**Robot vacuum and mop for budget retail**

**Who and why**
- Flat owners with hard floors and short rugs want daily dust and a damp wipe done in one pass.
- We build floor-care appliances for retail chains under their own names. Retailers will stock spares for wear parts.

**Goals**
- 50,000 a year; factory cost at most €55.
- Starts by button, remote or phone, and returns to its dock by itself.
- Stops at stairs and when lifted; slows before furniture.

**Targets**
- Passes under furniture with 90 mm of room; body at most 350 mm across; at most 3 kg.
- Cleans at least 30 mm beyond its body into corners.
- At least 0.25 m/s; crosses 10 mm door sills.
- Suction 2,100 Pa at the mouth.
- 200 ml of water, at least 150 ml of dirt.
- 14.4 V battery, 35 W rated, 2 hours a charge on hard floor.
- 600 hours of life among hair, grit and damp.

**Must fit**
- Our present dock: 19 V, 0.6 A, two sprung contacts touching from below, 78 mm apart and 55 mm behind the robot's nose; a two-sided infrared beam guides the robot.
- The same adapter by a 5.5 x 2.1 mm plug. Full charge within 6 hours.

**Care**
- Emptied, filled and given a clean cloth without tools.
- Owner changes the battery with a screwdriver.

**Standards**
- IEC 60335-2-2; IEC 62133-2 for the cells.

**Our shop**
- In house: plastics moulding, toolroom, machining, welding, board assembly, final lines. Regular suppliers die-cast, extrude, turn, sinter, stamp, head, coil, press rubber, and cut foam, sheet and textiles.

## Design

**Ninety millimetres, and what has to stack in them**

I budget 2.5 kg, or 25 N, on two driven wheels and a caster 108 mm ahead of their axle. With the centre of mass about 30 mm ahead of the axle, the caster carries 25 × 30 / 108 = 7 N and each wheel 9 N. A full tank sits about as far behind the axle as the caster is ahead, so its 2 N take 2 N off the caster and add 4 N to the wheels: 5 N in front, 11 N a wheel. One wheel alone on an edge may see 22 N.

The tallest stack is battery, board and plugs. The pack needs a pocket up to 41.8 mm above the underside, the board lies at 50, the inner ceiling is at 65 and the top at 71. With 9 mm of ground clearance that makes 80 mm. A laser turret of 20 mm would bring it to 100 and fail the height, and it would eat much of the €55. So the robot roams and turns when it bumps. It covers a room by repetition, not by map.

**Dirt without a roller**

A roller 150 mm long in a 35 mm slot opens 5,250 mm² to the floor, wants its own motor, and winds up hair. A plain mouth of 66 × 18 mm has 1,190 mm², so the same flow enters over four times faster. I take the mouth, a rubber blade behind it with two wings that lead dirt in, and two side brushes that feed it. What I give up is beating carpets.

The blower is bought and brushless, since a brushed motor at 23,000 rpm would be a poor bet for 600 hours. Its 52 mm impeller has a tip speed of π × 0.052 × 383 = 63 m/s, and 1.2 × 63² = 4.8 kPa, so the rated 3,000 Pa is reasonable. That leaves 900 Pa for filter and ducts. The duct is about 10 mm clear at its elbow, a little more than the 9 mm under the body, which set the largest crumb. Air goes into the container, up through mesh, foam and pleated filter, forward to the blower, and out past the left wheel through a side grille.

**Water and dust in one drawer**

Swapping a dust box for a tank would allow bigger volumes, but not both jobs in one pass. So one container slides out at the rear: the dust chamber in front, the water round its sides and back. Two foam frames 4 mm thick seal its air openings. They are squeezed endwise, so they do not rub as it slides.

A pump would need a motor, a driver and a wet plug at the drawer. Instead, two silicone grommets have 0.6 mm orifices. Surface tension holds 4 × 0.072 / (0.0006 × 9,810) = 49 mm of water, and the tank is under 40 mm deep. Felt wicks on the mop carrier touch the orifices and draw the water down, by my estimate 1 to 2 ml a minute. Detergent would weaken that hold, so it is plain water only, and the cloth stays wet as long as the carrier is on. At the dock it would go on wetting the floor, so the robot needs a tray to park on.

**Wheels that follow the floor**

Rigid wheels lose grip as soon as a sill lifts the belly, and a 10 mm sill does that. Each wheel therefore hangs on a trailing arm 52 mm long, with 25 mm of drop. A tension spring pulls 11.9 N on a 28 mm lever, or 11.9 × 28 / 52 = 6.4 N at the wheel. That is below the 9 N of dry weight, so the arms stay on their stops and the mouth keeps its height up to (9 - 6.4) × 52 / 36 = 3.8 N of drive a wheel, which pushes the arm down. The drag of cloth and blade must be measured.

The motor lies on the arm's pivot, so its leads barely move; at the wheel they would flex over the whole drop. Four spur stages give 57.8 to 1. At 80 rpm the wheel of 33 mm radius makes 0.28 m/s and the motor turns 4,620 rpm, under its 5,600.

On a 10 mm edge a wheel needs 11 × 0.033 × sin 46° = 0.26 N m, or 0.52 alone at 22 N. The drive is rated 0.25, with 0.6 at peak. Friction alone would have to reach tan 46° = 1.04, so the tyre has 1.2 mm cross lugs that catch the edge. The caster's domed cup meets the sill first, with a 34° flank: 7 × tan(34° + 17°) = 8.6 N of push. The roller then climbs the last 4.4 mm, which takes 7 × tan 53° = 9.3 N, against about 12 N of grip.

At 11 N the overhung wheel loads its inner bearing with about 16 N and the outer end with 5 N; at rated torque the last gear's teeth add up to 17 N at the outer end. At 80 rpm a plain bore in the nylon cover bears that, while the inner one, which takes most of the wheel's shocks, is a 688 ball bearing. The last pinion carries 0.25 / 0.0132 = 19 N on a 3.7 mm face, or 19 / (3.7 × 0.8 × 0.3) = 21 MPa. At peak torque that becomes 51 MPa, about the yield of moist nylon, and the bridge's limit of 1 A, against 0.35 A rated, lets through about 0.7 N m. A stall stops the drive, but the last pair needs a wider face and the bridge a lower limit. Acetal and nylon alternate along this train, because unlike plastics wear each other less.

**Corners, stairs and table legs**

Each brush reaches 73 mm from its axis, 40 mm past the bumper's rubber strip on the diagonal. Its train is 49 to 1 and uses the same double gear twice a side, one tool for four gears. The output needs 0.04 N m, which is 0.8 mN m at the motor before losses, against 1.8 available. The driver limits a jam to 0.1 N m. The arms are rubber, so they fold away at a cord.

At full speed the robot carries 0.5 × 2.7 × 0.28² = 0.1 J. The bumper's springs give 2 to 3 N over 4 mm, about a tenth of that. So infrared pairs behind the window slow the robot first, and a rubber strip takes the touch. Levers pass the knock to two light barriers. Three floor sensors watch for stairs. The front one sees the edge 36 mm before the roller gets there, or 0.13 s. None looks backward, and a robot that backs off a stair can hurt someone, so the control backs only over the straight run it has just driven forward, which the wheel encoders count; a lift clears the count. Wheels that slip on a sill count too far, so it backs 100 mm at most. The body ends 145 mm behind the axle, so if its rear stood over floor, the axle keeps 45 mm of it even when the robot had not moved forward at all. Several slips in a row could use that up, which has to be tested beside a stair. A hand may set the robot on its dock with no such run behind it. When it starts with 19 V on its pads it may therefore back 200 mm, more than the 166 mm from nose to axle, and then turn. Robot and run take 0.51 m, and the instructions ask for 1.5 m of floor without a stair in front of the dock; an owner who ignores that is a further risk, which stays open until a floor sensor behind each wheel covers it.

**Making it fifty thousand times**

A tool of, say, €15,000 costs 30 cents a robot in the first year, so nearly every rigid piece is injection moulded. That asks for draft of half a degree or more on the tall walls, an even thickness and few slides. Chassis and top shell are PC-ABS for toughness with 3 mm skins; most other housings are ABS. Tyres, blade and brush arms are TPE. Foam seals are cut on steel-rule dies, charging pads stamped, caster pins cold-headed, springs coiled. Motors, blower, battery pack, bearings, switches, magnets and pleated filter are bought.

Nearly everything drops into the chassis from above: floor sensors, wheel units, brush drives, ducts, blower, then the board with sockets round its edge. Leads run over the ducts and round the wheel frames to the board, with slack at arms and bumper. The top shell goes on last from above. Then the robot is turned over for the seven screws that close the shell, and for bumper rim, inlet, battery and brushes. A brush comes off with one screw, and the caster pulls out by hand to clear hair.

**Against the brief**

- Height: met, 80 mm of 90. Width: met, 312 mm of 350 across the bumper. Mass: met, 2.53 kg of 3 by budget.
- Corner reach: met, 40 mm against 30. Speed: met, 0.28 m/s against 0.25.
- Sills: to be tested; the wheels depend on their lugs.
- Short rugs: pick-up without a roller and the cloth's drag to be tested.
- Suction: to be tested, with 900 Pa in hand for losses, or about 700 Pa while the blower is held to 20 W of its 22, which gives 3,000 × (20 / 22)^(2/3) = 2,815 Pa.
- Water: to be tested; the tank holds about 200 ml only when brimful. Dirt: missed; the chamber holds about 200 ml below the filter, but at 150 ml the dirt reaches the top of the inlet and hampers its flap. Before release container and inlet must rise, which helps the tank too, until a trial shows the flap free at 150 ml; the robot must stay under 90 mm and the water under 45 mm, which is all that an orifice moulded 0.05 mm too wide will hold.
- Rated 35 W: to be tested. Full suction with the wheels at rated load would draw 2.55 A × 14.4 V = 36.7 W. So the control holds the blower to 20 W of its 22 while the two wheels draw over 0.55 A of their rated 0.7, for 36.7 - 2 = 34.7 W at rated load, at some cost in suction; just below that limit the draw is 36.7 - 0.15 × 14.4 = 34.5 W; with 0.3 W to spare on catalogue figures, the draw must be measured.
- Two hours: to be tested. The pack holds 34.6 Wh, so the mean must stay at 17 W. With the blower at 7 W, the rest may take 10 W, against 15 W at rated load. But at 7 W it gives only 3,000 × (7 / 22)^(2/3) = 1,400 Pa. Whether 2,100 Pa must last two hours is to be asked of the buyer; if so, the pack must grow. At rated load, with the blower held to 20 W, it runs an hour.
- Charging: 2.4 / 0.59 = 4.1 hours plus the taper; 6 hours to be confirmed by test.
- Plug: met. Dock: to be tested; the pads are 78 mm apart and 54 mm behind the nose, 1 mm off but 15.5 mm square. That the contacts reach them, 8.6 mm above the floor, is to be tried on the dock.
- Stairs, lifting and furniture: sensors fitted, but none for backing; to be tested. Homing and the three ways to start: provided, to be tested.
- Care: met; a finger latch frees the container, the mop carrier pulls off, and two screws and a plug free the battery.
- Life and standards: to be tested. The brushed wheel and brush motors are the likely limit.
- Cost: not costed; a priced parts list must still show the €55. No turret, no roller, no pump, brushed drives and shared gears serve it.

The model does not yet have the changes called for above: its container and inlet still sit too low for 150 ml of dirt, its last gears are too narrow, the current limit of its wheel bridges is too high, and it lacks the tray and the floor sensors behind the wheels.

design.py (build123d, millimetres) builds the pieces and their assembly, and ends with product, the parts list, where each made piece names the folder of its shop programs. Its other words: bodies: what moves as one, the first standing still; joins: how the copies of a body hold; joints: a tree, each at 0 in the pose drawn; stops: copies that meet at the end of a range; couples: gears, screws, belts and cables; followers: pushed along until they touch; rolls: how it runs on the floor; springs: their two ends; cables: drawn only; order: each copy with the way it comes from, and how far; show: about six seconds of the product at work; along: threaded on before the wire is fixed; bends: pressed aside as the other moves; limbs: a latch, tab or flap that bends as part of its piece; yearly: how many are made in a year; spec: the ratings, loads, sizes and flows of such a product; drives: what moves each axis; tools: tool points with their payload. Part 1 of 3:

FILE: design.py
"""Round robot vacuum and mop with a direct suction inlet, drawn with no weight on its wheels, so that both hang out on their springs.

The front is -x and the left side -y. Heights (H_...) count from the flat underside of the chassis.
"""
from functools import cache
from math import acos, atan2, cos, degrees, hypot, pi, radians, sin, sqrt, tan

from build123d import *


ADD, CUT, KEEP = Mode.ADD, Mode.SUBTRACT, Mode.INTERSECT
SIDES = (-1, 1)  # left, right
DRAFT = 0.7

# Body
BELLY = 34  # the underside above the hanging tyres
CLEARANCE = 9  # the underside above the floor when it runs
WALL = 3
R_BODY, R_FLAT, R_TUB, R_NOSE = 153, 130, 131, 148.5
H_CHINE, H_SEAM, H_TOP = 9.5, 19, 71
X_SHELL = 9.5  # where the rear wall ends beside the bumper
Y_TUB, Y_EAR = 134, 147
TUB_NOTCH, STUD, H_STUD = (-53.5, 120), (-57.3, 123.8), 6.5  # a stud stands in a notch ahead of each wheel
H_FLANGE, R_FLANGE, X_FLANGE = 10, 147.3, 5
H_DECK = H_FLANGE + WALL
X_RAMP, RAMP = -88, 0.095
SILL_ARC = 90  # the tub's front edge is chamfered from brush to brush, up to the bumper's rim, so that it rides onto a sill
R_LID, LID_T = 132, 3  # top disc
H_CEILING = H_TOP - LID_T - WALL
GRILLE_AT, GRILLE_H, GRILLE_PITCH, GRILLE_SLOT = -67.5, 42.5, 3.8, 1.7
GRILLE_HALVES = (4, 7, 9.2, 10, 10.7, 10, 9.2, 7, 4)  # degrees
TOWERS = [(x, s * y) for x, y in ((16, 138.5), (-118, 66), (84, 115)) for s in SIDES] + [(-19, 79)]
H_TOWER, TOWER_BORE, TOWER_D = 55, 7.2, 10.6

# Thread-forming screws: pilot, clearance hole, boss
PILOT, CLEAR, BOSS = 2.3, 3.3, 6.2  # ST2.9
S_PILOT, S_CLEAR, S_BOSS = 1.7, 2.5, 5  # ST2.2
H_HEAD = 1.4  # depth of the counterbores in the door and the inlet frame

# Drive wheels
R_TYRE, TYRE_W, LUGS, LUG_H, R_CELLS, CELL = 33, 17, 36, 1.2, 29.4, 1.7
R_HUB, STRETCH, BEAD = 26.5, 0.6, (0.9, 2)  # the tyre is stretched over the hub, whose bead keeps it from creeping: height, width
TREAD_TAPER = 0.995  # draft from the middle of the tread to its edges
ARM, ARM_DROP, ARM_SWING = 52, 32, 29.2  # arm length and travel
X_PIVOT = -ARM * cos(radians(ARM_DROP))
H_PIVOT = R_TYRE - BELLY + ARM * sin(radians(ARM_DROP))
Y_CASE = 110.6  # inner face of the gear case
W_TYRE = -0.6 - TYRE_W
W_TREAD = W_TYRE + TYRE_W / 2
CASE_FLOOR, CASE_DEPTH, COVER_T = 2, 16.2, 1.6
R_SLEEVE, SLEEVE_L, R_TRUNNION = 13.9, 26, 3
LEVER, LEVER_LEAN, LEVER_R, PEG_D, W_SPRING = 29, 14, 3.5, 4.5, 9.6  # spring lever
WHEEL_STAGES = ((0.5, 13, 34), (0.5, 13, 38), (0.6, 12, 33), (0.8, 12, 33))  # module, pinion, wheel: 57.8 to 1
WHEEL_LAYERS = ((2.6, 5, 8.2), (5.5, 8, 11.7), (8.5, 11.5, 16))  # wheel from, pinion from, pinion to
SHIFT, BACKLASH = 0.3, 0.06
PIN_D, PIN_L, PIN_SEATS, PIN_ROOM = 2, 16, (0.9, 0.9, 2), 0.7  # the pins may be 0.5 long
AXLE_D, AXLE_HEX, W_AXLE_END = 8, 6.4, -13.4
MOTOR_D, MOTOR_L, MOTOR_HOLES, MOTOR_THREAD = 24.4, 30.8, 17, 4  # 370 motor
CASE_SCREWS = [(47.5, -17.6), (35.5, -9), (46, 18.3), (3.1, 16.6)]
X_WELL, WELL_LIP = 38.8, 1.2  # the well's rear edge is set back, and bevelled inside above its lip, so that the stretched tyre swings past it
WELL = [(-36, 91), (X_WELL, 91), (X_WELL, 114), (21, 114), (21, 130.5), (-36, 130.5)]
HOOD = [(-61.8, 88.6), (46, 88.6), (46, 116), (29, 116), (29, 132.9), (-61.8, 132.9)]
H_CURB, H_HOOD, HOOD_T, TYRE_ROOM = 14, 49.3, 2.2, 2.8
HOOD_SCREWS = [(33, 85), (36, 122), (-65.5, 107.5)]
CRADLE_SCREW, Y_CRADLE = (X_PIVOT, 104), 89.6
DRAIN = (23.5, 118)
X_ANCHOR, H_ANCHOR = 24, 55
Y_DROP, DROP_OUT = 106.6, 2.2  # drop switch: the spring lever presses its leaf to 7.2 from its holes, and it trips at 8.5
LEAF_HINGE, LEAF_TIP, LEAF_SWING = (-5.3, 0.3), 6.2, (-15, 2)

# Side brushes
BRUSH = (-88, 89)
BRUSH_PHASE = (51, 108)
R_BRUSH_HUB, H_BRUSH_HUB, BRUSH_DROOP, SLEEVE_END, TUFT_END = 12, 2.4, 20, 28, 78
H_ARM_ROOT = 7.2  # where the arms' lines meet the axis
TUFT_D, TUFT_SEAT = 3, 9
R_CORE, R_CORE_FLANGE, H_CORE_FLANGE = 4.5, 8.5, (4.5, 6)
BRUSH_STAGES = ((0.5, 12, 46), (0.5, 12, 46), (0.5, 12, 40))  # 49 to 1
H_BOX, H_BOX_TOP, BOX_T, BOX_EAR, BOX_TURN = 16, 28.4, 1.8, 21.5, 10
H_BRUSH_GEARS, H_SHAFT_GEAR = (20.4, 17.8), 20.8
H_BRUSH_PIN, BRUSH_PIN_L = 14.8, 14
B_MOTOR_D, B_MOTOR_L = 32, 19.5  # 500 motor

# Caster and charging pads
X_CASTER, R_RECESS, H_RECESS, R_CUP = -107.5, 21, 21, 20
TRAIL, R_ROLLER, ROLLER_W = 7, 11, 20
H_ROLLER = R_ROLLER - CLEARANCE
STEM_D, H_SOCKET, ROLLER_AXLE = 4, 33, (3, 28)
H_STEM, STEM_KNURL, GROOVE_D, GRIP_WIRE = (14, 35), 6, 3.2, 0.4
PAD, PAD_SIZE, PAD_T, PAD_SEAT = (-104.5, 39), 15.5, 0.4, 21.5
PAD_TAB, PAD_FOLD = 12, 2.5

# Battery and main board
DOOR = (-92, -17, -28, 56)
DOOR_SCREWS = [(-78, -21), (-29, 14)]
DOOR_TONGUES, DOOR_TONGUE = (-68, -35), (6, 2.5, 2)  # they hook over the floor at the edge away from the screws: width, reach, thickness
POCKET, POCKET_TURN, POCKET_SIZE, H_POCKET = (-57, 15), 12, (39.4, 70), 41.8
PACK = (37.4, 68, 37.4)
NICHE, H_NICHE, PACK_SOCKET = (10, 29.5, -34.4, -11), 35, (24.8, -18)  # for the pack's lead and plug, from the middle of the pocket
SOCKET_SIZE = (4.4, 9.9)  # three poles at 3 mm
BOARD, H_BOARD, BOARD_T = (-126, -30, -50, 50), 50, 1.6
BOARD_POSTS = [(-120, s * 27) for s in SIDES]
BOARD_BOSSES = [(-48, -12), (-52, 38)]
BUTTON, BUTTON_D, H_BRIM = (-100, 0), 20, H_TOP - LID_T - 0.3  # its brim is shut in between shell and top disc
H_TACT = H_BOARD + BOARD_T + 3.5

# Suction inlet, ducts and fan
MOUTH, LIP_NOTCH = (4, 22, -33, 33), (12, 19)
INLET = [(-8.5, 46.2), (-25.2, 64.7), (-19.5, 70.5), (39.5, 41)]
INLET_SCREWS = [(x, s * y) for x, y in ((-15.5, 64), (31.5, 35), (-3.5, 23)) for s in SIDES] + [(33, 0)]
BLADE_KNEE, BLADE_TIP, H_BLADE = (4, 35), (-22.6, 64.5), -6.8
X_PORT, DIRT_PORT, AIR_PORT = 55.9, (66, 12, 19), (65, 8.5, 49)  # into and out of the container: width, height, middle
PORT_SEAL, PORT_SEAL_T = 2.3, 4  # their gaskets, still squeezed by a third when the container has backed onto its latch
H_ELBOW, H_ROOF, ROOF_SLOPE = 11, 16.5, 0.45  # the suction duct's underside, and its roof from the mouth's front edge on: 10 mm clear at the elbow
DUCT_EARS = [(13, s * 40.5) for s in SIDES]
FAN, H_FAN, R_EYE = (-4, -53), (26, 41), 15
FAN_EARS, FAN_BOSSES, FAN_TOWER = [(-38, -37), (-7, -16)], [(-41, -58), (-18, -19.5), (34, -61)], (19, -72)  # the bosses stand round the eye and draw the duct onto its gasket
X_NOZZLE, NOZZLE = 38.6, (-76.75, 18.5, 12)  # the blower's outlet: middle, width and height of its bore
H_TRAY, Y_TRAY = (42.1, 53.4), 35
EXHAUST_EAR = (33, -58)

# Bumper and sensors
R_BUMPER, X_BUMPER, BUMPER_TRAVEL, H_BUMPER, BUMPER_DRAFT = 156, -2, 4, 69, 0.8
H_RIM, R_RIM, R_RIM_SCREWS, RIM_ANGLES = 7, 138, 151.3, (11, 77.5)
WINDOW_END, WINDOW_STEP, H_WINDOW = 81.5, (59, 67), (27, 33, 54)
RIM_SLOTS = [(78.5, 86.5)] + [(14 + 12.5 * k, 25.5 + 12.5 * k) for k in range(5)]  # degrees from the front
STRIP_END, H_STRIP, STRIP_T = 58, (22.5, 31), 2.5
CLIFFS = [(-136.5, 0, 90), (-9, -140, 0), (-9, 140, 0)]
CLIFF, CLIFF_EYES, H_CLIFF, H_CLIFF_BOARD, TONGUE = (26, 9), 6.3, 9, 19.3, 2.6
X_CLIFF_HEADER, HEADER_PITCH = -11.5, 2  # from the middle of a cliff board; the sensor board's header has the same pitch
CLIFF_ROOM = 0.7  # round the front cliff holder, where the bumper's rim slides under it
FEELER, FEELER_L, VANE_L, H_FEELER = (-134, 20), 28, 30, (21, 27)  # bumper levers
Y_BUMP_SPRING, X_BUMP_SEAT = 38, -117
BARRIER, BARRIER_L, BARRIER_SLOT, H_BARRIER = (-124.2, 49.2), 13.4, 5, 17  # light barriers, centred on the vanes' swing
X_SLIDE, Y_SLIDE = (-44, -29), 136.6  # the lugs that carry the bumper's ends, on ribs of the chassis
R_IR, IR_END, H_IR, H_SHADE = (144.8, 152.6), 61, 40, 50.2  # the sensor board behind the window, and the hood over it
IR_PAIRS, IR_POSTS = (-57, -18, 18, 57), (-48, -7.5, 7.5, 48)  # obstacle sensors and screws, in degrees from the front
RECEIVER, X_IR_HEADER = (-144.5, 3.9), -139.2
PANEL_AT, PANEL, R_PANEL = 66, (46, 24), 145  # switch and jack

# Container and mop
X_BIN, Y_BIN, BIN_CORNER, X_WING, BIN_T = 58, 101, (77, 76), 103, 2.4
H_BIN, H_TANK, H_COVER, H_BIN_LID, H_BIN_TOP = 2.8, 39.5, 41.5, 41.8, 56
DUST = (X_BIN + BIN_T, 115, -70, 70)
FILTER, TRAY_DEPTH, TRAY_T = (66, 110, -65, 65), 11.5, 1.4
H_GASKET, H_SEAT, SEAL_BEAD = H_COVER + 2, H_COVER + 1.45, 0.9  # narrow beads on lid and tray sink into the gasket, so that the magnets outpull it
X_LATCH, Y_LATCH, LATCH_W, LATCH_TRAVEL, X_LATCH_SPRING = 133, 29, 22, 3.2, 140.5
H_LATCH, H_LEGS, LEG_T, X_GUIDE, HOOK_DEPTH = 36.6, 11.5, 2.2, 143.4, 2  # the latch's underside, and the legs that guide it
BIN_RING, Y_BIN_STEP, BIN_DIMPLE = (118.5, 89), 37, (146, 32.5)  # on the container's underside
H_WELL, H_RAIL = 7.6, 2.7
HINGE, Y_HINGE, LUG_T, LID_SWING = (54.3, 41.2), 52.3, 4, 104
MAGNETS, MAGNET_D, MAGNET_T, MAGNET_GAP = [(124, s * 45) for s in SIDES], 8, 3, 0.3
FILLER, FILLER_D = (97, -86), 12
DRIPS, DRIP_D, ORIFICE, WICK = [(84, s * 83) for s in SIDES], 6, 0.6, (3, 6.6)
MOP_PEGS = [(84, s * 60) for s in SIDES]
REAR_HOOK, FRONT_HOOK, HOOK_W = (137.5, 15), (63.2, 50), 6
X_MOP, R_MOP, H_CARRIER, CLOTH_T = 43.5, 150.5, -3.4, 5
H_CLOTH = H_CARRIER - 1
TAPES = [(62, -85), (62, 85), (125, 0)]


def polar(r, angle, centre=(0, 0)):
    return centre[0] + r * cos(radians(angle)), centre[1] + r * sin(radians(angle))


def bearing(a, b):
    return degrees(atan2(b[1] - a[1], b[0] - a[0]))


def apex(a, ra, b, rb):
    """The point at ra from a and rb from b, to the left of a-b."""
    d = hypot(b[0] - a[0], b[1] - a[1])
    return polar(ra, bearing(a, b) + degrees(acos((ra * ra + d * d - rb * rb) / (2 * ra * d))), a)


def centres(stage):
    return stage[0] * (stage[1] + stage[2]) / 2


def pair(points):
    return [(x, s * y) for x, y in points for s in SIDES]


def symmetric(half):
    return half + [(x, -y) for x, y in reversed(half)]


_first = polar(centres(WHEEL_STAGES[0]), 30)
_second = polar(centres(WHEEL_STAGES[1]), 15, _first)
WHEEL_AXES = [(0, 0), _first, _second, apex(_second, centres(WHEEL_STAGES[2]), (ARM, 0), centres(WHEEL_STAGES[3])), (ARM, 0)]
_first = polar(centres(BRUSH_STAGES[0]), 58)
BRUSH_AXES = [(0, 0), _first, apex((0, 0), centres(BRUSH_STAGES[2]), _first, centres(BRUSH_STAGES[1])), (0, 0)]
MOTOR_SCREWS = [polar(MOTOR_HOLES / 2, 30 + s * 90) for s in SIDES]
B_MOTOR_SCREWS = [polar(MOTOR_HOLES / 2, 58 + s * 90) for s in SIDES]
BOX_POSTS = pair([polar(s * BOX_EAR, BOX_TURN, BRUSH) for s in SIDES])
RIM_SCREWS = pair([polar(R_RIM_SCREWS, 180 - a) for a in RIM_ANGLES])
IR_SCREWS = [polar(sum(R_IR) / 2, 180 - a) for a in IR_POSTS]
AXLE_UP = polar(ARM, ARM_SWING - ARM_DROP, (X_PIVOT, H_PIVOT))
LEVER_ANGLE = 90 - LEVER_LEAN + ARM_DROP
LEVER_TIP = polar(LEVER, 90 - LEVER_LEAN, (X_PIVOT, H_PIVOT))
X_STOP = LEVER_TIP[0] + LEVER_R
DROP_PEG, DROP_SCREW = ((X_STOP + DROP_OUT + 5, Y_DROP - s * 3.25) for s in SIDES)  # the switch's two holes, 6.5 apart


# ---------------------------------------------------------------- sketches and features

def poly(points, r=0):
    """A polygon; r rounds all its corners, or is a radius for each."""
    area = sum(a[0] * b[1] - a[1] * b[0] for a, b in zip(points, points[1:] + points[:1]))
    with BuildSketch() as s:
        Polygon(*(points if area > 0 else points[::-1]), align=None)
        radii = r if isinstance(r, (list, tuple)) else [r] * len(points)
        for size in sorted(set(radii) - {0}):
            fillet([s.vertices().sort_by_distance((*p, 0))[0] for p, k in zip(points, radii) if k == size], size)
    return s.sketch


def rect(x0, x1, y0, y1, r=0, grow=0):
    x0, x1, y0, y1 = min(x0, x1) - grow, max(x0, x1) + grow, min(y0, y1) - grow, max(y0, y1) + grow
    return poly([(x0, y0), (x1, y0), (x1, y1), (x0, y1)], r)


def tile(at, w, h, r=0):
    return rect(at[0] - w / 2, at[0] + w / 2, at[1] - h / 2, at[1] + h / 2, r)


def disc(r, at=(0, 0)):
    with BuildSketch() as s:
        with Locations(at):
            Circle(r)
    return s.sketch


def belt(*circles):
    """The outline round circles (centre, radius), given anticlockwise."""
    turns = []
    for (a, ra), (b, rb) in zip(circles, circles[1:] + circles[:1]):
        turns.append(bearing(a, b) - degrees(acos((ra - rb) / hypot(b[0] - a[0], b[1] - a[1]))))
    with BuildSketch() as s:
        with BuildLine():
            for k, (c, r) in enumerate(circles):
                start, end = turns[k - 1], turns[k - 1] + (turns[k] - turns[k - 1]) % 360
                ThreePointArc(polar(r, start, c), polar(r, (start + end) / 2, c), polar(r, end, c))
                n, rn = circles[(k + 1) % len(circles)]
                Line(polar(r, end, c), polar(rn, end, n))
        make_face()
    return s.sketch


def joined(*sketches, within=None, less=(), r=0):
    """Sketches added, trimmed and cut; r rounds the corners that this leaves."""
    with BuildSketch() as s:
        for one in sketches:
            add(one)
        if within:
            add(within, mode=KEEP)
        for one in less:
            add(one, mode=CUT)
        if r:
            def sharp(v):
                a, b = (e.tangent_at(0 if (e @ 0 - Vector(v)).length < 1e-4 else 1) for e in s.edges() if e.distance_to(v) < 1e-4)
                return abs(a.dot(b)) < 0.98
            fillet([v for v in s.vertices() if sharp(v)], r)
    return s.sketch


def grown(sketch, by):
    with BuildSketch() as s:
        add(sketch)
        if by:
            offset(amount=by, kind=Kind.INTERSECTION)
    return s.sketch


def sector(r0, r1, a0, a1):
    with BuildSketch() as s:
        with BuildLine():
            for r in (r0, r1):
                ThreePointArc(polar(r, a0), polar(r, (a0 + a1) / 2), polar(r, a1))
            for a in (a0, a1):
                Line(polar(r0, a), polar(r1, a))
        make_face()
    return s.sketch


def teeth(module, count, shift):
    """Involute spur teeth of 20 degrees, one of them on +x."""
    pitch = module * count / 2
    base, tip, root = pitch * cos(radians(20)), pitch + module * (0.95 + shift), pitch - module * (1.3 - shift)
    involute = lambda r: degrees(tan(acos(base / r)) - acos(base / r))
    half = lambda r: degrees((module * (pi / 2 + 2 * shift * tan(radians(20))) - BACKLASH) / (2 * pitch)) + involute(pitch) - involute(max(r, base))
    foot = max(base, root)
    edges = []
    for k in range(count):
        flank = lambda r, side, k=k: polar(r, 360 * k / count + side * half(r))
        for side in SIDES:
            edges.append(Edge.make_three_point_arc(flank(foot, side), flank(foot + 0.4 * (tip - foot), side), flank(tip, side)))
            if foot > root:
                edges.append(Edge.make_line(flank(root, side), flank(foot, side)))
        edges += [Edge.make_line(flank(tip, -1), flank(tip, 1)), Edge.make_line(flank(root, 1), flank(root, -1, k + 1))]
    return Sketch([Face(Wire(edges))])


def rise(sketches, z0, z1, mode=ADD, draft=DRAFT, on=Plane.XY):
    """Extrudes from z0 to z1, narrowing toward z1 by the draft."""
    way = on.z_dir * (1 if z1 > z0 else -1)
    faces = [f.moved(on.offset(z0).location) for s in (sketches if isinstance(sketches, list) else [sketches]) for f in s.faces()]
    faces = [f if f.normal_at().dot(way) > 0 else -f for f in faces]
    return extrude(faces, abs(z1 - z0), taper=draft, mode=mode)


def slab(sketches, z0, z1, mode=ADD, on=Plane.XY):
    return rise(sketches, z0, z1, mode, 0, on)


def posts(points, d, z0, z1, mode=ADD, draft=DRAFT, on=Plane.XY):
    return rise([disc(d / 2, p) for p in points], z0, z1, mode, draft, on)


def holes(points, d, z0, z1, on=Plane.XY):
    return posts(points, d, z0, z1, CUT, 0, on)


def lathe(profile, at=((0, 0),), mode=ADD, start=0, arc=360):
    """Revolves a profile (radius, height) about upright axes."""
    face = (poly(profile) if isinstance(profile, list) else profile).face().moved(Plane.XZ.location).rotate(Axis.Z, start)
    solid = revolve(face, Axis.Z, arc, mode=Mode.PRIVATE)
    with Locations(*at):
        add(solid, mode=mode)


def fence(outline, thick, z0, z1, draft=DRAFT):
    """A wall inside an outline, drafted on both faces."""
    with BuildPart() as p:
        rise(outline, z0, z1, draft=draft)
        rise(grown(outline, -(thick - abs(z1 - z0) * tan(radians(draft)))), z1, z0, CUT, draft)
    return p.part


def mirrored(part):
    with BuildPart() as p:
        mirror(part, about=Plane.XZ)
    return p.part


SIDEWAYS = Plane.XZ  # sketch in (x, height), extruded toward -y
LENGTHWAYS = Plane.YZ  # sketch in (y, height), extruded toward +x


# ---------------------------------------------------------------- chassis

def flip(points, side):
    return [(x, side * y) for x, y in points]


def tub_outline():
    """The low part of the chassis: cut back in front, where the bumper's rim runs round it."""
    x, y = TUB_NOTCH
    half = [(-70, 90), (-70, 110), (-61, y), (x, y), (x, 125), (-43, Y_TUB), (X_SHELL, Y_TUB), (X_SHELL, 170), (170, 170)]
    return joined(disc(R_TUB), poly(symmetric(half)))


@cache
def belly(t):
    """The body that the underside bounds, t inside the skin."""
    with BuildPart() as p:
        lathe(poly([(0, t), (R_FLAT - 0.2 * t, t), (R_BODY - 0.15 - t, H_CHINE + 0.65 * t), (R_BODY - t, H_SEAM), (0, H_SEAM)], [0, 30 - t, 0, 0, 0]))
        rise(grown(tub_outline(), -t), H_SEAM, -1, KEEP)
        slab(poly([(X_RAMP + 10, t - 10 * RAMP), (-140, t + (X_RAMP + 140) * RAMP), (-140, -2), (X_RAMP + 10, -2)]), -120, 120, CUT, SIDEWAYS)
        lip = H_RIM + t * sqrt(2)
        lathe([(R_TUB - lip - 1, -1), (R_TUB + 1, -1), (R_TUB + 1, lip + 1)], mode=CUT, start=180 - SILL_ARC / 2, arc=SILL_ARC)
        # A stepped dish round each brush, with a recess for its hub
        steps = [(0, -2), (37.5, -2), (37.5, t - 1.6), (29, t + 2.6), (24.5, t + 2.8), (20, t + 5.2), (15.6 + t, t + 5.4), (15 + t, t + H_FLANGE), (0, t + H_FLANGE)]
        lathe(poly(steps, [0, 0, 0, 5, 5, 3, 0, 0, 0]), pair([BRUSH]), CUT)
    return p.part


def bin_outline(gap=0):
    half = [(X_BIN - gap, BIN_CORNER[1] + gap / 3), (BIN_CORNER[0] - gap / 2, Y_BIN + gap), (X_WING - gap, Y_BIN + gap), (X_WING - gap, 130), (175, 130)]
    return poly(symmetric(half))


def bay_outline():
    half = [(X_PORT, BIN_CORNER[1]), (BIN_CORNER[0] - 0.8, Y_BIN + 0.6), (X_WING - 0.5, Y_BIN + 0.6), (X_WING - 0.5, 130), (175, 130)]
    return poly(symmetric(half))


def door_outline(gap=0):
    return joined(rect(*DOOR, 4.5 + gap, gap), less=[disc(R_RECESS + 1.6 - gap, (X_CASTER, 0))])


def tongue_windows(grow=0):
    wide, reach, _ = DOOR_TONGUE
    return [rect(x - wide / 2, x + wide / 2, DOOR[3] - 3.3, DOOR[3] + reach + 0.6, 0, 0.4 + grow) for x in DOOR_TONGUES]


def inlet_outline(gap=0):
    radii = [0, 1, 4, 14]
    return grown(poly(symmetric(INLET), radii + radii[::-1]), gap)


IN_POCKET = Location((*POCKET, 0), POCKET_TURN)


def pocket_outline(grow=0):
    return tile((0, 0), POCKET_SIZE[0] + 2 * grow, POCKET_SIZE[1] + 2 * grow, 3 + grow).moved(IN_POCKET)


def niche_outline(grow=0):
    return rect(*NICHE, 1.5 + grow, grow).moved(IN_POCKET)


def cliff_outlines(grow=0):
    return [tile((0, 0), CLIFF[0] + 2 * grow, CLIFF[1] + 2 * grow, 1).moved(Location((x, y, 0), turn)) for x, y, turn in CLIFFS]


INLET_GATE, CRADLE_GATE, BRUSH_GATE = (30, 15), 5, 11  # the chassis leaves room for the stubs of these gates
PAD_SLOTS = [(PAD[0], s * PAD[1] + k * (PAD_SIZE / 2 - PAD_T / 2)) for s in SIDES for k in SIDES]


@cache
def chassis_pan():
    """Floor, chamfer, rear wall and front flange."""
    with BuildPart() as p:
        add(belly(0))
        rise(rect(-160, X_SHELL + 0.3, -Y_EAR - 0.4, Y_EAR + 0.4), H_SEAM, H_DECK, CUT)
        ears = [rect(-24, X_SHELL + 1, -Y_EAR, Y_EAR, 1.5), rect(-143.3, -130, -16.5, 16.5, 1.5)]
        ears += [rect(x + 3.6 + BUMPER_TRAVEL, -130, y - 4, y + 4, 0.8) for x, y in RIM_SCREWS[:2]]  # stops for the bumper's rim
        slab(joined(disc(R_FLANGE, (X_FLANGE, 0)), *ears, within=rect(-160, X_SHELL + 1, -160, 160)), H_FLANGE, H_DECK)
        add(belly(WALL), mode=CUT)
        posts(pair([STUD]), 4.8, H_FLANGE, H_STUD, draft=2)
        posts(pair([STUD]), S_PILOT + 0.1, H_STUD, H_FLANGE, CUT)
    return p.part


@cache
def bay_room():
    with BuildPart() as p:
        rise(grown(bay_outline(), (H_TOP - H_RAIL) * tan(radians(0.55))), H_TOP, H_RAIL, draft=0.55)
    return p.part


@cache
def bay_walls():
    with BuildPart() as p:
        rise(joined(grown(bay_outline(), 3.3), within=rect(0, X_WING + 5, -125, 125)), 1, H_CEILING - 1, draft=0.55)
        lathe([(0, 1), (R_FLAT, 1), (R_BODY - 1, H_CHINE + 0.6), (R_BODY - 1, H_SEAM), (R_BODY - WALL - 0.3, H_SEAM), (R_BODY - WALL - 1, H_TOP), (0, H_TOP)], mode=KEEP)
        slab(poly([(-59, H_ELBOW - 0.3), (59, H_ELBOW - 0.3), (60, H_TOP), (-60, H_TOP)]), X_PORT - 6, X_PORT + 1, CUT, LENGTHWAYS)
    return p.part


@cache
def well_curb():
    """Round the right wheel: it carries the wheel frame and the lower half of the arm's outer bearing."""
    with BuildPart() as p:
        add(fence(poly(HOOD, 3), 1.9, 1, H_CURB))
        rise(rect(X_PIVOT - 9.6, X_PIVOT + 9.6, 85, 93), H_CURB, 0, CUT)
        rise(rect(X_PIVOT - 3, X_PIVOT + 3, 130.7, 132.7), H_DECK - 1, H_PIVOT - 1.5)
        holes([(X_PIVOT, H_PIVOT)], 2 * R_TRUNNION + 0.3, -134, -129, SIDEWAYS)
        posts(HOOD_SCREWS, BOSS + 0.3, 1, H_CURB)
    return p.part


@cache
def chassis_hollows():
    """What opens downward: two recesses, battery pocket with its niche, caster well and the deep screw holes."""
    with BuildPart() as p:
        slab([door_outline(0.3), inlet_outline(0.3)], -1, WALL)
        rise(pocket_outline(), WALL, H_POCKET)
        rise(niche_outline(), WALL, H_NICHE)
        rise(disc(R_RECESS, (X_CASTER, 0)), -1, H_RECESS)
        posts(TOWERS, TOWER_BORE, -1, H_TOWER - WALL, draft=0.55)
        posts([FAN_TOWER], TOWER_BORE, -1, H_FAN[0] - 8 - WALL)
        posts(BOARD_POSTS, 5.2, -1, 37)
    return p.part


@cache
def make_chassis():
    with BuildPart() as inside:
        add([well_curb(), mirrored(well_curb())])
        posts(TOWERS, TOWER_D, 1, H_TOWER, draft=0.55)
        posts([FAN_TOWER], TOWER_D, 1, H_FAN[0] - 8)
        posts(BOARD_POSTS, 8.6, 1, 39)
        rise(disc(R_RECESS + 2.2, (X_CASTER, 0)), 1, H_RECESS + WALL)
        posts(BOX_POSTS, BOSS + 0.6, 1, H_BOX_TOP - BOX_T)
        posts(pair([FEELER]), 7.2, 1, H_FEELER[0] - 0.2)
        posts(pair([(BARRIER[0] + 7, BARRIER[1])]), S_BOSS + 0.4, 1, H_BARRIER)
        rise([tile(at, 1.6, BARRIER_L + 2) for at in pair([BARRIER])], 1, H_BARRIER)  # each light barrier sits on a rib, between two cheeks that clock it
        rise([tile((x, y + k * (BARRIER_L / 2 + 0.8)), 5, 1.8) for x, y in pair([BARRIER]) for k in SIDES], 1, H_BARRIER + 1.4)
        rise([tile((X_BUMP_SEAT + 1.2, s * Y_BUMP_SPRING), 2.4, 9) for s in SIDES], 1, 28.5)
        rise([tile((X_BUMP_SEAT - 1.5, s * Y_BUMP_SPRING), 4, 2.2) for s in SIDES], 1, sum(H_FEELER) / 2 - 2.6)
        rise([tile((X_BUMP_SEAT - 1.3, s * Y_BUMP_SPRING + k * 3.4), 4, 1.8) for s in SIDES for k in SIDES], 1, H_FEELER[1] - 1)
        # Ribs that stiffen the floor, set the top shell's wall and back the switch panel
        for r, thick, top in ((R_BODY - WALL - 3.7, 1.8, H_SEAM + 3), (R_BODY - WALL - 2.5, 2, H_SEAM - 0.5)):
            rise([tile((r, 0), 7, thick).rotate(Axis.Z, a) for a in (-80, -58, 80)], 1, top)
        rise([tile((0, 0), 5, 2).moved(Location((*polar(hypot(R_PANEL - 4.8, 21), PANEL_AT + s * 8.5), 0), PANEL_AT)) for s in SIDES], 1, H_SEAM + 6)
        rise([rect(-30, X_PORT - 2, 74, 75.6), rect(-30, 4, -75.6, -74), rect(-86, -45, -45.8, -44.2), rect(44.2, 45.8, -57, 92), rect(-30.8, -29.2, -75, -29), rect(-30.8, -29.2, 57, 75),
              rect(-60.8, -59.2, -72, -29), rect(-60.8, -59.2, 57, 72), rect(-60, -30, -62.8, -61.2), rect(-60, -30, 62.8, 61.2), rect(15.2, 16.8, 60, 75)], 1, 10.5)
        # None of them breaks through the skin
        with BuildPart(mode=KEEP):
            add(belly(1.2))
            slab(rect(-160, 160, -160, 160), H_FLANGE + 1.2, H_TOP)
    with BuildPart() as p:
        add(chassis_pan())
        add([inside.part, bay_walls()])
        # Slides for the bumper's ends, each with a stop against the springs at its front
        for end, top in ((X_SLIDE[1] + BUMPER_TRAVEL, H_SEAM - 0.1), (X_SLIDE[0] + 0.08, H_SEAM + 3.5)):
            rise([rect(X_SLIDE[0] - 2.6, end, s * Y_SLIDE - 1, s * Y_SLIDE + 1) for s in SIDES], H_DECK - 1, top)
        rise([rect(BIN_CORNER[0] + 2, X_WING - 0.9, s * 90, s * (Y_BIN + 3.2), 1) for s in SIDES], 8.5, 0.2)  # rails for the container
        add(bay_room(), mode=CUT)
        slab(poly(symmetric([(X_PORT + 6, 74), (BIN_CORNER[0], 92), (175, 92)])), -1, WALL + 1, CUT)
        with BuildPart():  # seats of the battery door and the inlet frame, battery pocket, bosses
            slab([grown(door_outline(), 2.6), inlet_outline(2.6)], 1.2, 2 * WALL)
            rise(pocket_outline(WALL), WALL, H_POCKET + WALL)
            rise(niche_outline(2), WALL, H_NICHE + 2)
            posts([(X_CASTER, 0)], 9, H_RECESS, H_SOCKET)
            posts(BOARD_POSTS, S_BOSS + 0.5, 38.5, H_BOARD)
            posts(BOARD_BOSSES, S_BOSS + 0.5, H_POCKET + 1, H_BOARD)
            posts(pair([FEELER]), 5, H_FEELER[0] - 1, H_FEELER[1] + 0.2, draft=0.5)
            posts(DOOR_SCREWS + INLET_SCREWS, S_BOSS + 0.3, WALL, 10.5)
            posts(DUCT_EARS + [EXHAUST_EAR], BOSS + 0.3, 2, H_ELBOW)
            posts(FAN_EARS, BOSS + 0.6, 2, H_FAN[0])
            rise([tile(at, PAD_SEAT, PAD_SEAT, 2) for at in pair([PAD])], 3.6, 0, draft=8)
        add(chassis_hollows(), mode=CUT)
        with BuildPart(mode=CUT):  # openings
            slab([poly(flip(WELL, s), 2.5) for s in SIDES], -1, 7)
            bevel = poly([(X_WELL - WALL, WELL_LIP), (X_WELL, WELL_LIP), (X_WELL + WALL, WELL_LIP + WALL), (X_WELL - WALL, WELL_LIP + WALL)])
            for s in SIDES:
                slab(bevel, s * (Y_CASE + W_TYRE - 1), s * (Y_CASE + 1), on=SIDEWAYS)
            rise([rect(5, 16, s * 125, s * (HOOD[4][1] + 0.3)) for s in SIDES], H_SEAM + 1, H_CURB - 0.1)
            rise([rect(X_PIVOT - 11, X_PIVOT + 10, s * 112, s * (WELL[4][1] + 0.1)) for s in SIDES], H_CURB, H_DECK - 0.8)
            slab([rect(*MOUTH, 2)] + cliff_outlines(0.1), -1, H_DECK + 0.5)
            slab([tile(at, PAD_SEAT - 4.5, PAD_SEAT - 3.5, 1) for at in pair([PAD])], WALL, 9)
            slab([tile(at, PAD_TAB + 0.1, 1.2) for at in PAD_SLOTS], -1, 4)
            slab(tile(PACK_SOCKET, SOCKET_SIZE[0] - 0.05, SOCKET_SIZE[1] - 0.05).moved(IN_POCKET), H_NICHE - 1, H_NICHE + 3)
            slab(tongue_windows(), WALL - 0.1, 2 * WALL)
            posts([INLET_GATE], 5, WALL, WALL + 0.7)
            posts(pair([(X_PIVOT, Y_CRADLE + CRADLE_GATE)]), 4, WALL, WALL - 0.7)
            lathe([(BRUSH_GATE - 1.6, H_FLANGE - 1), (BRUSH_GATE + 1.8, H_FLANGE - 1), (BRUSH_GATE + 1.4, H_FLANGE + 0.7), (BRUSH_GATE - 1.3, H_FLANGE + 0.7)], pair([BRUSH]))
        with BuildPart(mode=CUT):  # holes and pilots
            for places, d, low, high in (
                    (TOWERS + [FAN_TOWER], CLEAR, 0, H_TOWER + 1), (pair([BRUSH]), 10.4, 0, H_DECK + 1), (pair([CRADLE_SCREW]), 4.7, -1, H_HEAD), (pair([CRADLE_SCREW]), S_CLEAR, 0, 4)):
                posts(places, d, low, high, draft=0)
            for places, d, mouth, end in (
                    ([(X_CASTER, 0)], STEM_D + 0.25, H_RECESS, H_SOCKET), (pair([DRAIN, HOOD_SCREWS[0]]), PILOT, H_CURB, -1), (pair(HOOD_SCREWS[1:]), PILOT, H_CURB, H_CURB - 7.5),
                    (BOX_POSTS, PILOT, H_BOX_TOP - BOX_T, H_DECK), (BOARD_POSTS, S_PILOT, H_BOARD, 39), (BOARD_BOSSES, S_PILOT, H_BOARD, H_POCKET + 1.6),
                    (DUCT_EARS + [EXHAUST_EAR], PILOT, H_ELBOW, 4), (FAN_EARS, PILOT, H_FAN[0], 4), (pair([FEELER]), S_PILOT, H_FEELER[1] + 0.2, H_DECK),
                    (pair([(BARRIER[0] + 7, BARRIER[1])]), S_PILOT, H_BARRIER, 8), (DOOR_SCREWS + INLET_SCREWS, S_PILOT, WALL, 9)):
                posts(places, d + 0.1, mouth, end, draft=0.6)
            for mouth, way, size in ((H_RECESS, 1, 0.8), (H_SOCKET, -1, 0.35)):  # chamfers that close the caster's grip ring on its way in and out
                posts([(X_CASTER, 0)], STEM_D + 2 * size, mouth, mouth + way * size, draft=45)
    return p.part


@cache
def make_battery_door():
    (wide, reach, thick), edge = DOOR_TONGUE, DOOR[3]
    tongue = poly([(edge - 3, WALL), (edge + reach, WALL), (edge + reach, WALL + thick - 0.6), (edge + reach - 0.6, WALL + thick), (edge - 0.5, WALL + thick)])
    with BuildPart() as p:
        slab(door_outline(), 0, WALL)
        for x in DOOR_TONGUES:
            slab(tongue, x - wide / 2, x + wide / 2, on=LENGTHWAYS)
        holes(DOOR_SCREWS, 4.8, 0, H_HEAD)
        holes(DOOR_SCREWS, S_CLEAR, 0, WALL)
    return p.part


@cache
def make_battery_pad():
    """Presses the pack against the roof of its pocket"""
    with BuildPart() as p:
        slab(tile((0, 0), 30, 56, 3), 0, 2)
    return p.part


@cache
def make_battery():
    """Four 18650 cells, two by two, under shrink wrap."""
    with BuildPart() as p:
        slab(tile((0, PACK[2] / 2), PACK[0], PACK[2], 9), -PACK[1] / 2, PACK[1] / 2, on=SIDEWAYS)
        fillet(p.faces().filter_by(Plane.XZ).edges(), 1.5)
    return p.part


@cache
def make_battery_socket():
    """Snaps into the roof of the niche, where the door gives access to it"""
    w, length = SOCKET_SIZE
    with BuildPart() as p:
        slab(tile((0, 0), w, length), -8, 8)
        slab(tile((0, 0), w, length + 2), -1.2, 0)
        slab(tile((0, 0), w - 1, length - 1), -8, -1.5, CUT)
    return p.part


@cache
def make_battery_plug():
    w, length = SOCKET_SIZE
    with BuildPart() as p:
        slab(tile((0, 0), w - 0.96, length - 0.96), -8, -1.5)
        slab(tile((0, 0), w, length), -15, -8)
        slab(tile((-w / 2, 0), 2.4, 3.4), -14, -9)  # thumb latch
    return p.part


def pad_with_tabs(height):
    half, bend = PAD_SIZE / 2, 2 * PAD_T
    with BuildPart() as p:
        slab(tile((0, 0), PAD_SIZE, PAD_SIZE - 2 * bend, 1), 0, PAD_T)
        for s in SIDES:
            corner = sector(PAD_T, bend, 225 + 45 * s, 315 + 45 * s).moved(Location((s * (half - bend), bend)))
            slab([corner, rect(s * (half - PAD_T), s * half, bend, height)], -PAD_TAB / 2, PAD_TAB / 2, on=LENGTHWAYS)
    return p.part


@cache
def make_charging_pad():
    """Its two tabs pass through the floor and are folded over; they also take the leads."""
    edge = PAD_SIZE / 2 - 2 * PAD_T
    with BuildPart() as p:
        add(pad_with_tabs(WALL))
        for s in SIDES:
            corner = sector(PAD_T, 2 * PAD_T, 45 - 45 * s, 135 - 45 * s).moved(Location((s * edge, WALL)))
            slab([corner, rect(s * (edge - PAD_FOLD), s * edge, WALL + PAD_T, WALL + 2 * PAD_T)], -PAD_TAB / 2, PAD_TAB / 2, on=LENGTHWAYS)
    return p.part


# ---------------------------------------------------------------- top shell

def shell_outline(t=0):
    return joined(disc(R_NOSE - t), joined(disc(R_BODY - t), within=rect(X_SHELL + t, 170, -170, 170)))


PANEL_PLANE = Plane(origin=(0, 0, H_SEAM + PANEL[1] / 2), x_dir=(*polar(1, PANEL_AT + 90), 0), z_dir=(*polar(1, PANEL_AT), 0))


SHELL_FRONT = [(-160, 0), (X_SHELL + 0.05, 0), (X_SHELL + 0.05, H_SEAM), (X_SHELL - 0.5, 26), (-15, 26), (-16, 60), (-160, 60)]


def shell_room(t):
    """The room under the top shell, t inside its skin."""
    roof = H_TOP - t
    with BuildPart() as p:
        rise(shell_outline(t), H_SEAM, H_TOP, draft=0.55)
        lathe([(0, 0), (R_BODY + 2, 0), (R_BODY + 2, roof - 5), (R_NOSE - 6.5, roof), (R_LID + t + 0.2, roof), (R_LID + t, roof - LID_T), (0, roof - LID_T)], mode=KEEP)
    return p.part


def panel_notch():
    return poly([(s * (PANEL[0] / 2 + 0.2 - 0.12 * k), k * (PANEL[1] / 2 + 0.1)) for s, k in ((-1, -1), (1, -1), (1, 1), (-1, 1))])


@cache
def make_top_shell():
    with BuildPart() as p:
        rise(shell_outline(), H_SEAM, H_TOP, draft=0.55)
        with BuildPart(mode=KEEP):
            lathe(poly([(0, 0), (R_BODY + 2, 0), (R_BODY + 2, H_TOP - 4.8), (R_NOSE - 6, H_TOP), (0, H_TOP)], [0, 0, 0, 20, 0]))
        add(shell_room(WALL), mode=CUT)
        # Open behind the bumper, but for a skirt and two returns; bay and switch openings
        slab(poly(SHELL_FRONT), -R_NOSE - 1.2, R_NOSE + 1.2, CUT, SIDEWAYS)
        rise(rect(X_WING - 0.9, 170, -130, 130), H_SEAM, H_BIN_TOP + 0.5, CUT, 0.55)
        slab(panel_notch(), R_PANEL - 5, R_BODY + 2, CUT, PANEL_PLANE)
        # Exhaust grille
        slots = []
        for k, half in enumerate(GRILLE_HALVES):
            x0, x1 = (polar(R_BODY, GRILLE_AT + s * half)[0] for s in SIDES)
            h = GRILLE_H + (k - len(GRILLE_HALVES) // 2) * GRILLE_PITCH
            slots.append(belt(((x0 + GRILLE_SLOT / 2, h), GRILLE_SLOT / 2), ((x1 - GRILLE_SLOT / 2, h), GRILLE_SLOT / 2)))
        slab(slots, 115, R_BODY + 2, CUT, SIDEWAYS)
        # Screw bosses, guides over the container and stiffening ribs
        posts(TOWERS, BOSS + 0.3, H_TOP - WALL + 0.5, H_TOWER)
        rise([tile(at, *size) for at in TOWERS[2:4] for size in ((12, 1.8), (1.8, 12))], H_TOP - WALL + 0.5, H_TOWER + 2.5)  # shoulders over the bumper's tabs
        posts([BUTTON], BUTTON_D + 9, H_CEILING + 0.5, H_CEILING - 1.2)
        rise([rect(x0, x1, s * y - 0.9, s * y + 0.9) for x0, x1, y in ((59, 139, 14), (59, 135, 52), (73, 114, 90)) for s in SIDES], H_TOP - WALL + 0.5, H_BIN_TOP + 0.3)
        rise([rect(x - 0.8, x + 0.8, -y, y) for x, y in ((-10, 86), (20, 86), (48, 124))] + [rect(-10, 48, s * y - 0.8, s * y + 0.8) for y in (25, 80) for s in SIDES], H_CEILING + 0.5, H_CEILING - 4)
        rise(disc(R_LID + 0.5), H_TOP, H_TOP - LID_T, CUT)
        posts(TOWERS, PILOT + 0.1, H_TOWER, H_CEILING + 0.5, CUT, 0.6)
        holes([BUTTON], BUTTON_D + 0.5, H_TOWER, H_TOP)
        holes([BUTTON], BUTTON_D + 5.4, H_BRIM - 1.9, H_TOP)  # room for the button's brim and the stub of its gate
    return p.part


@cache
def make_top_disc():
    with BuildPart() as p:
        slab(disc(R_LID), 0, LID_T - 0.1)
        fillet(p.edges().sort_by(Axis.Z)[-1], 0.8)
        holes([BUTTON], BUTTON_D + 0.5, 0, LID_T)
    return p.part


@cache
def make_button():
    """A clear cap that the lamp on the board lights; its stem stands on the start switch"""
    r, brim = BUTTON_D / 2, H_BRIM
    with BuildPart() as p:
        lathe([(0, H_TACT + 1.5), (1.5, H_TACT + 1.5), (1.7, H_TOP - 1.8), (r - 1.8, H_TOP - 1.8), (r - 1.65, brim - 1.4), (r + 2, brim - 1.4), (r + 2, brim), (r, brim), (r - 0.1, H_TOP - 0.3), (r - 0.7, H_TOP + 0.2), (0, H_TOP + 0.2)])
    return p.part


@cache
def make_start_switch():
    with BuildPart() as p:
        slab(tile((0, 0), 6, 6), 0, 3.5)
        holes([(0, 0)], 3.6, 1.7, 3.5)
    return p.part


@cache
def make_start_switch_stem():
    with BuildPart() as p:
        slab(disc(1.75), 2, 5)
    return p.part


@cache
def make_switch_panel():
    """A recess in the right wall for the main switch and the charging jack. Its z points out of the robot"""
    w, h = PANEL
    with BuildPart() as p:
        rise(tile((0, 0), w, h - 0.1, 1.5), R_PANEL - 2, R_BODY + 1)
        rise(tile((0, 0), w + 5, h - 0.1, 1.5), R_PANEL - 2, R_PANEL + 2.3)
        rise(tile((0, 0), w - 3.8, h - 3.9, 1.5), R_BODY + 1, R_PANEL, CUT)
        slab(disc(R_BODY - 0.2), -h, h, KEEP, SIDEWAYS)
        slab(tile((-8, 0), 18.95, 12.65), R_PANEL - 3, R_PANEL, CUT)  # snap-in rocker, 19 x 12.7
        holes([(12, 0)], 8.2, R_PANEL - 3, R_PANEL)
    return p.part


@cache
def make_main_switch():
    with BuildPart() as p:
        slab(tile((0, 0), 19, 12.7), -11, 0)
        slab(tile((0, 0), 21, 15), 0, 2)
        slab(poly([(-8.3, 2), (8.3, 2), (8.3, 5.1), (0, 3.1), (-8.3, 3.1)]), -5, 5, on=SIDEWAYS)
        slab([tile((s * 3.5, 0), 0.8, 4.8) for s in SIDES], -17.1, -11)
    return p.part


@cache
def make_jack():
    with BuildPart() as p:
        lathe([(0, -13), (3.25, -13), (3.25, -8), (4, -8), (4, 0), (5, 0), (5, 2), (2.85, 2), (2.85, -7), (1, -7), (1, 0.5), (0, 0.5)])  # 5.5 x 2.1 barrel plug
    return p.part


@cache
def make_jack_nut():
    with BuildPart() as p:
        slab(poly([polar(13 / sqrt(3), 60 * k) for k in range(6)]), 0, 4)
        holes([(0, 0)], 8, 0, 4)
    return p.part


# ---------------------------------------------------------------- bumper

def bumper_face(h):
    return R_BUMPER - (h - H_SEAM) * tan(radians(BUMPER_DRAFT))

def bumper_drum(inset):
    """The bumper's outer face, moved in."""
    with BuildPart() as p:
        lathe([(0, H_SEAM), (R_BUMPER - inset, H_SEAM), (bumper_face(H_BUMPER) - inset, H_BUMPER), (0, H_BUMPER)])
    return p.part


X_WINDOW, WINDOW_DRAFT = -R_BUMPER * cos(radians(WINDOW_END)), 0.6


def window_prism(grow, outer, inner):
    """What the window fills between two depths under the bumper's face. It steps up over the rubber strip."""
    low, step, top = H_WINDOW
    spread = (X_WINDOW + 170) * tan(radians(WINDOW_DRAFT))
    y0, y1 = (R_BUMPER * sin(radians(a)) for a in WINDOW_STEP)
    with BuildPart() as p:
        slab(poly([(-170, low - grow - spread), (X_WINDOW + grow, low - grow), (X_WINDOW + grow, top + grow), (-170, top + grow + spread)], [0, 4 + grow, 4 + grow, 0]), -170, 170, on=SIDEWAYS)
        half = [(y0, step + 0.8 - grow), (3 * y1 - 2 * y0, 3 * low - 2 * step + 0.8 - grow)]
        rise(poly(half + [(-y, h) for y, h in reversed(half)]), 0, -171, CUT, WINDOW_DRAFT, LENGTHWAYS)
        add(bumper_drum(outer), mode=KEEP)
        add(bumper_drum(inner), mode=CUT)
    return p.part


def tab_outline(side):
    x, y = TOWERS[3]
    return joined(belt(((-150, side * y), 6.5), ((x + 1, side * y), 6.5)), within=disc(R_BUMPER - 1.9))


def tab_strips(inset):
    """Under the tabs the wall is drafted the other way."""
    y = TOWERS[3][1]
    return [joined(rect(-170, -100, s * y - 7, s * y + 7), within=disc(R_BUMPER - inset)) for s in SIDES]


@cache
def bumper_room():
    with BuildPart() as p:
        rise(joined(disc(R_BUMPER - 2.6), within=rect(-170, X_BUMPER - 2.2, -170, 170)), H_BUMPER, H_SEAM, draft=0.55)
        rise(tab_strips(2.3), H_SEAM, H_TOWER + 0.1, draft=0.55)
    return p.part


@cache
def make_bumper():
    x, y = TOWERS[3]
    with BuildPart() as p:
        lathe([(0, H_SEAM), (R_BUMPER, H_SEAM), (bumper_face(H_BUMPER - 1), H_BUMPER - 1), (bumper_face(H_BUMPER) - 0.9, H_BUMPER), (0, H_BUMPER)])
        add(bumper_room(), mode=CUT)
        rise(rect(-20, 170, -R_NOSE - 1.2, R_NOSE + 1.2), H_BUMPER, H_SEAM, CUT, 0.55)
        end = [(X_BUMPER + 0.5, R_NOSE), (X_BUMPER + 0.5, R_BUMPER - 4.5), (X_BUMPER - 6.5, R_BUMPER + 2.5), (X_BUMPER - 6.5, 175), (175, 175)]
        rise(poly(symmetric(end)).moved(Location((-0.5, 0))), H_BUMPER, H_SEAM, CUT, 0.55)
        # Lugs on which its ends slide
        slab([joined(rect(*X_SLIDE, s * (Y_SLIDE - 2.3), s * 170, 1), within=disc(R_BUMPER - 2)) for s in SIDES], H_SEAM, H_SEAM + 2.2)
        posts(RIM_SCREWS, S_BOSS + 0.2, H_SEAM, H_WINDOW[0])
        holes(RIM_SCREWS, S_PILOT, H_SEAM, H_WINDOW[0] - 1.5)
        # Bosses for the sensor board, tied to the wall
        posts(IR_SCREWS, S_BOSS + 0.5, H_SEAM, H_IR)
        rise([rect(R_IR[1] - 2, R_BUMPER - 2, -0.8, 0.8).rotate(Axis.Z, 180 - a) for a in IR_POSTS], H_SEAM, H_WINDOW[1] - 2)
        posts(IR_SCREWS, 2.6, H_SEAM, H_IR - 8, CUT)
        posts(IR_SCREWS, S_PILOT + 0.1, H_IR, H_IR - 6, CUT, 0.6)
        # Slotted tabs ride on two of the shell's bosses, which find them by a lead-in, and end the stroke
        slab([tab_outline(s) for s in SIDES], H_TOWER + 0.1, H_TOWER + 2.3)
        slots = lambda r: [belt(((x - BUMPER_TRAVEL + 0.25, s * y), r), ((x + 0.1, s * y), r)) for s in SIDES]
        slab(slots(3.4), H_TOWER, H_TOWER + 3, CUT)
        rise(slots(4.2), H_TOWER + 2.3, H_TOWER + 1.4, CUT, 45)
        slab([poly(flip([(X_WINDOW - 1, R_BUMPER - 2.9), (-10.5, R_BUMPER - 0.7), (-10.5, 160), (X_WINDOW - 1, 160)], s)) for s in SIDES], 43, 47.5, CUT)  # shallow ramps at the ends of the window
        add([window_prism(0.15, -1, 1.25), window_prism(-1.85, 0, 5)], mode=CUT)
        slab(rect(-170, 1.1 - bumper_face(H_WINDOW[2]), -5, 5), H_WINDOW[2], H_WINDOW[2] + 1.95, CUT)  # room for the stub of the window's gate
    return p.part


@cache
def make_bumper_window():
    with BuildPart() as p:
        add([window_prism(0, 0, 1.2), window_prism(-2, 0, 2.1)])
    return p.part


@cache
def make_bumper_strip():
    low, high = H_STRIP
    with BuildPart() as p:
        lathe([(bumper_face(low) + 0.05, low), (R_BUMPER + STRIP_T, low), (R_BUMPER + STRIP_T - 0.3, high), (bumper_face(high) + 0.05, high)], start=180 - STRIP_END, arc=2 * STRIP_END)
    return p.part


RIM_END = symmetric([(X_BUMPER + 0.3, R_BUMPER - 4.7), (X_BUMPER - 7, R_BUMPER + 2.6), (X_BUMPER - 7, 175), (175, 175)])


@cache
def make_bumper_rim():
    r = R_BUMPER
    section = [(R_RIM, H_RIM), (r - 4.2, H_RIM), (r - 2, 10.8), (r - 1.9, 15.6), (r - 0.05, 16.4), (r, H_SEAM), (r - 3.7, H_SEAM), (r - 4.5, 11.6), (r - 5.9, H_RIM + 1.9), (R_RIM, H_RIM + 1.9)]
    with BuildPart() as p:
        lathe(section, start=90, arc=180)
        with BuildPart():
            posts(RIM_SCREWS, 7.2, H_RIM, H_SEAM)
            lathe([(0, H_RIM + 1), (r - 4.5, H_RIM + 1), (r - 2.8, 11.2), (r - 2.8, H_SEAM), (0, H_SEAM)], mode=KEEP)
        rise(poly(RIM_END), H_RIM - 1, H_SEAM, CUT)
        for inner, low, high in ((r - 3.8, H_RIM, 10.5), (r - 1.88, 15, 17.8)):
            for a, b in RIM_SLOTS:
                for start in (180 + a, 180 - b):
                    lathe([(inner, low), (inner + 1.2, low), (inner + 1.1, high), (inner + 0.1, high)], mode=CUT, start=start, arc=b - a)
        # Notches for the cliff sensors, the wheel wells and the brushes
        notches = [rect(-27.5, 20, -149, 149, 3), poly(symmetric([(-143, 13.5), (-134, 20)]), [3, 0, 0, 3]),
                   poly(symmetric([(-76, 112), (-68, 125), (-57, 133), (-47.6, Y_TUB + 0.6), (0, Y_TUB + 0.6)]), [0, 12, 12, 0, 0, 0, 0, 12, 12, 0])]
        slab(notches + [disc(17.5, (BRUSH[0] - 2, s * BRUSH[1])) for s in SIDES], H_RIM - 1, H_RIM + 2.1, CUT)
        slab(cliff_outlines(CLIFF_ROOM)[0].moved(Location((-BUMPER_TRAVEL, 0))), H_CLIFF - CLIFF_ROOM, H_CLIFF, CUT)
        lathe([(0, H_RIM - 1), (29, H_RIM - 1), (19, H_RIM + 0.8), (0, H_RIM + 0.8)], pair([BRUSH]), CUT)
        slab([rect(X_SLIDE[0] + 2, X_SLIDE[1] - 3, s * Y_SLIDE - 1, s * Y_SLIDE + 1.6, 0.8) for s in SIDES], H_RIM + 1, H_FLANGE - 0.3)  # pads under the flange keep the ends down
        posts(RIM_SCREWS, 4.9, H_RIM - 1, H_SEAM - 1.6, CUT)
        holes(RIM_SCREWS, S_CLEAR, H_RIM, H_SEAM)
    return p.part


FEELER_NOSE = (-sqrt((R_BUMPER - 3.08 - 1.9) ** 2 - (FEELER[1] + FEELER_L) ** 2) - FEELER[0], FEELER_L)


@cache
def make_left_bumper_lever():
    """The bumper swings it against its spring until the vane breaks a light barrier"""
    low, high = H_FEELER
    mid, nose, vane = (low + high) / 2, (FEELER_NOSE[0], -FEELER_NOSE[1]), -VANE_L
    outline = joined(disc(4.4), rect(-1.3, 1.3, vane - 0.7, 0), belt((nose, 1.9), ((-0.5, nose[1]), 1.3)), rect(0, 8, vane - 0.7, vane + 0.7))
    with BuildPart() as p:
        rise(outline, mid, high)
        rise(outline, mid, low)
        posts([(FEELER[1] - Y_BUMP_SPRING, mid)], 3.6, 1, 4.3, draft=3, on=LENGTHWAYS)
        holes([(0, 0)], 5.25, low, high)
    return p.part


def make_right_bumper_lever():
    return mirrored(make_left_bumper_lever())


@cache
def make_light_barrier():
    with BuildPart() as p:
        slab(tile((0, 0), 6, BARRIER_L), 0, 10)
        slab(belt(((0, 0), 2.8), ((7, 0), 2.8)), 0, 1.6)
        slab(tile((0, 0), 7, BARRIER_SLOT), 3.2, 10, CUT)
        holes([(7, 0)], S_CLEAR, 0, 2)
    return p.part


def tongue_slots():
    return [rect(s * (CLIFF[0] / 2 - 2.5), s * (CLIFF[0] / 2 + 2), k * TONGUE / 2, k * (TONGUE / 2 + 1.3)) for s in SIDES for k in SIDES]


@cache
def make_cliff_holder():
    """Two cells that screen the lamp from its phototransistor. A tongue in each end wall snaps under the flange."""
    w, d = CLIFF
    eyes = [(s * CLIFF_EYES, 0) for s in SIDES]
    with BuildPart() as p:
        for end in (H_CLIFF, H_CLIFF_BOARD - 1.5):
            rise(tile((0, 0), w, d, 1), H_DECK, end)
        slab(tile((0, 0), 16, d + 2.4), H_DECK, H_DECK + 1.2)
        slab(poly([(0.1 - w / 2, H_CLIFF), (w / 2 - 0.1, H_CLIFF), (w / 2 + 0.45, H_FLANGE - 0.05), (-w / 2 - 0.45, H_FLANGE - 0.05)]), -TONGUE / 2, TONGUE / 2, on=SIDEWAYS)
        rise(tongue_slots(), H_CLIFF, H_CLIFF_BOARD - 3.2, CUT)
        posts([(0, 0)], S_BOSS, H_DECK, H_CLIFF_BOARD)
        rise([tile((s * 7, 0), 9.4, d - 2.6, 0.6) for s in SIDES], H_CLIFF, H_CLIFF_BOARD - 2.8, CUT)
        holes(eyes, 5.15, H_CLIFF, H_CLIFF_BOARD)
        posts([(0, 0)], S_PILOT + 0.1, H_CLIFF_BOARD, H_CLIFF + 1.6, CUT)
    return p.part


@cache
def make_optic():
    """A 5 mm lamp or phototransistor; its leads are cut off in the board."""
    with BuildPart() as p:
        lathe(poly([(0, 0), (2.9, 0), (2.9, 1), (2.5, 1), (2.5, 8.6), (0, 8.6)], [0, 0, 0, 0, 2.4, 0]))
    return p.part


CLIFF_BOARD = (28, 10)


@cache
def make_cliff_board():
    with BuildPart() as p:
        slab(tile((0, 0), *CLIFF_BOARD, 1), 0, 1)
        holes([(0, 0)], 2.4, 0, 1)
    return p.part


def sensor_strip(rear, half):
    """An arc along the bumper's window, widened in the middle."""
    return joined(sector(*R_IR, 180 - IR_END, 180 + IR_END), rect(-sum(R_IR) / 2, rear, -half, half), r=1)


IR_OUTLINE = (X_IR_HEADER + 2.2, 11)


@cache
def make_receiver_board():
    """It lies flat behind the window"""
    with BuildPart() as p:
        slab(sensor_strip(*IR_OUTLINE), 0, BOARD_T)
        holes(IR_SCREWS, 2.4, 0, BOARD_T)
    return p.part
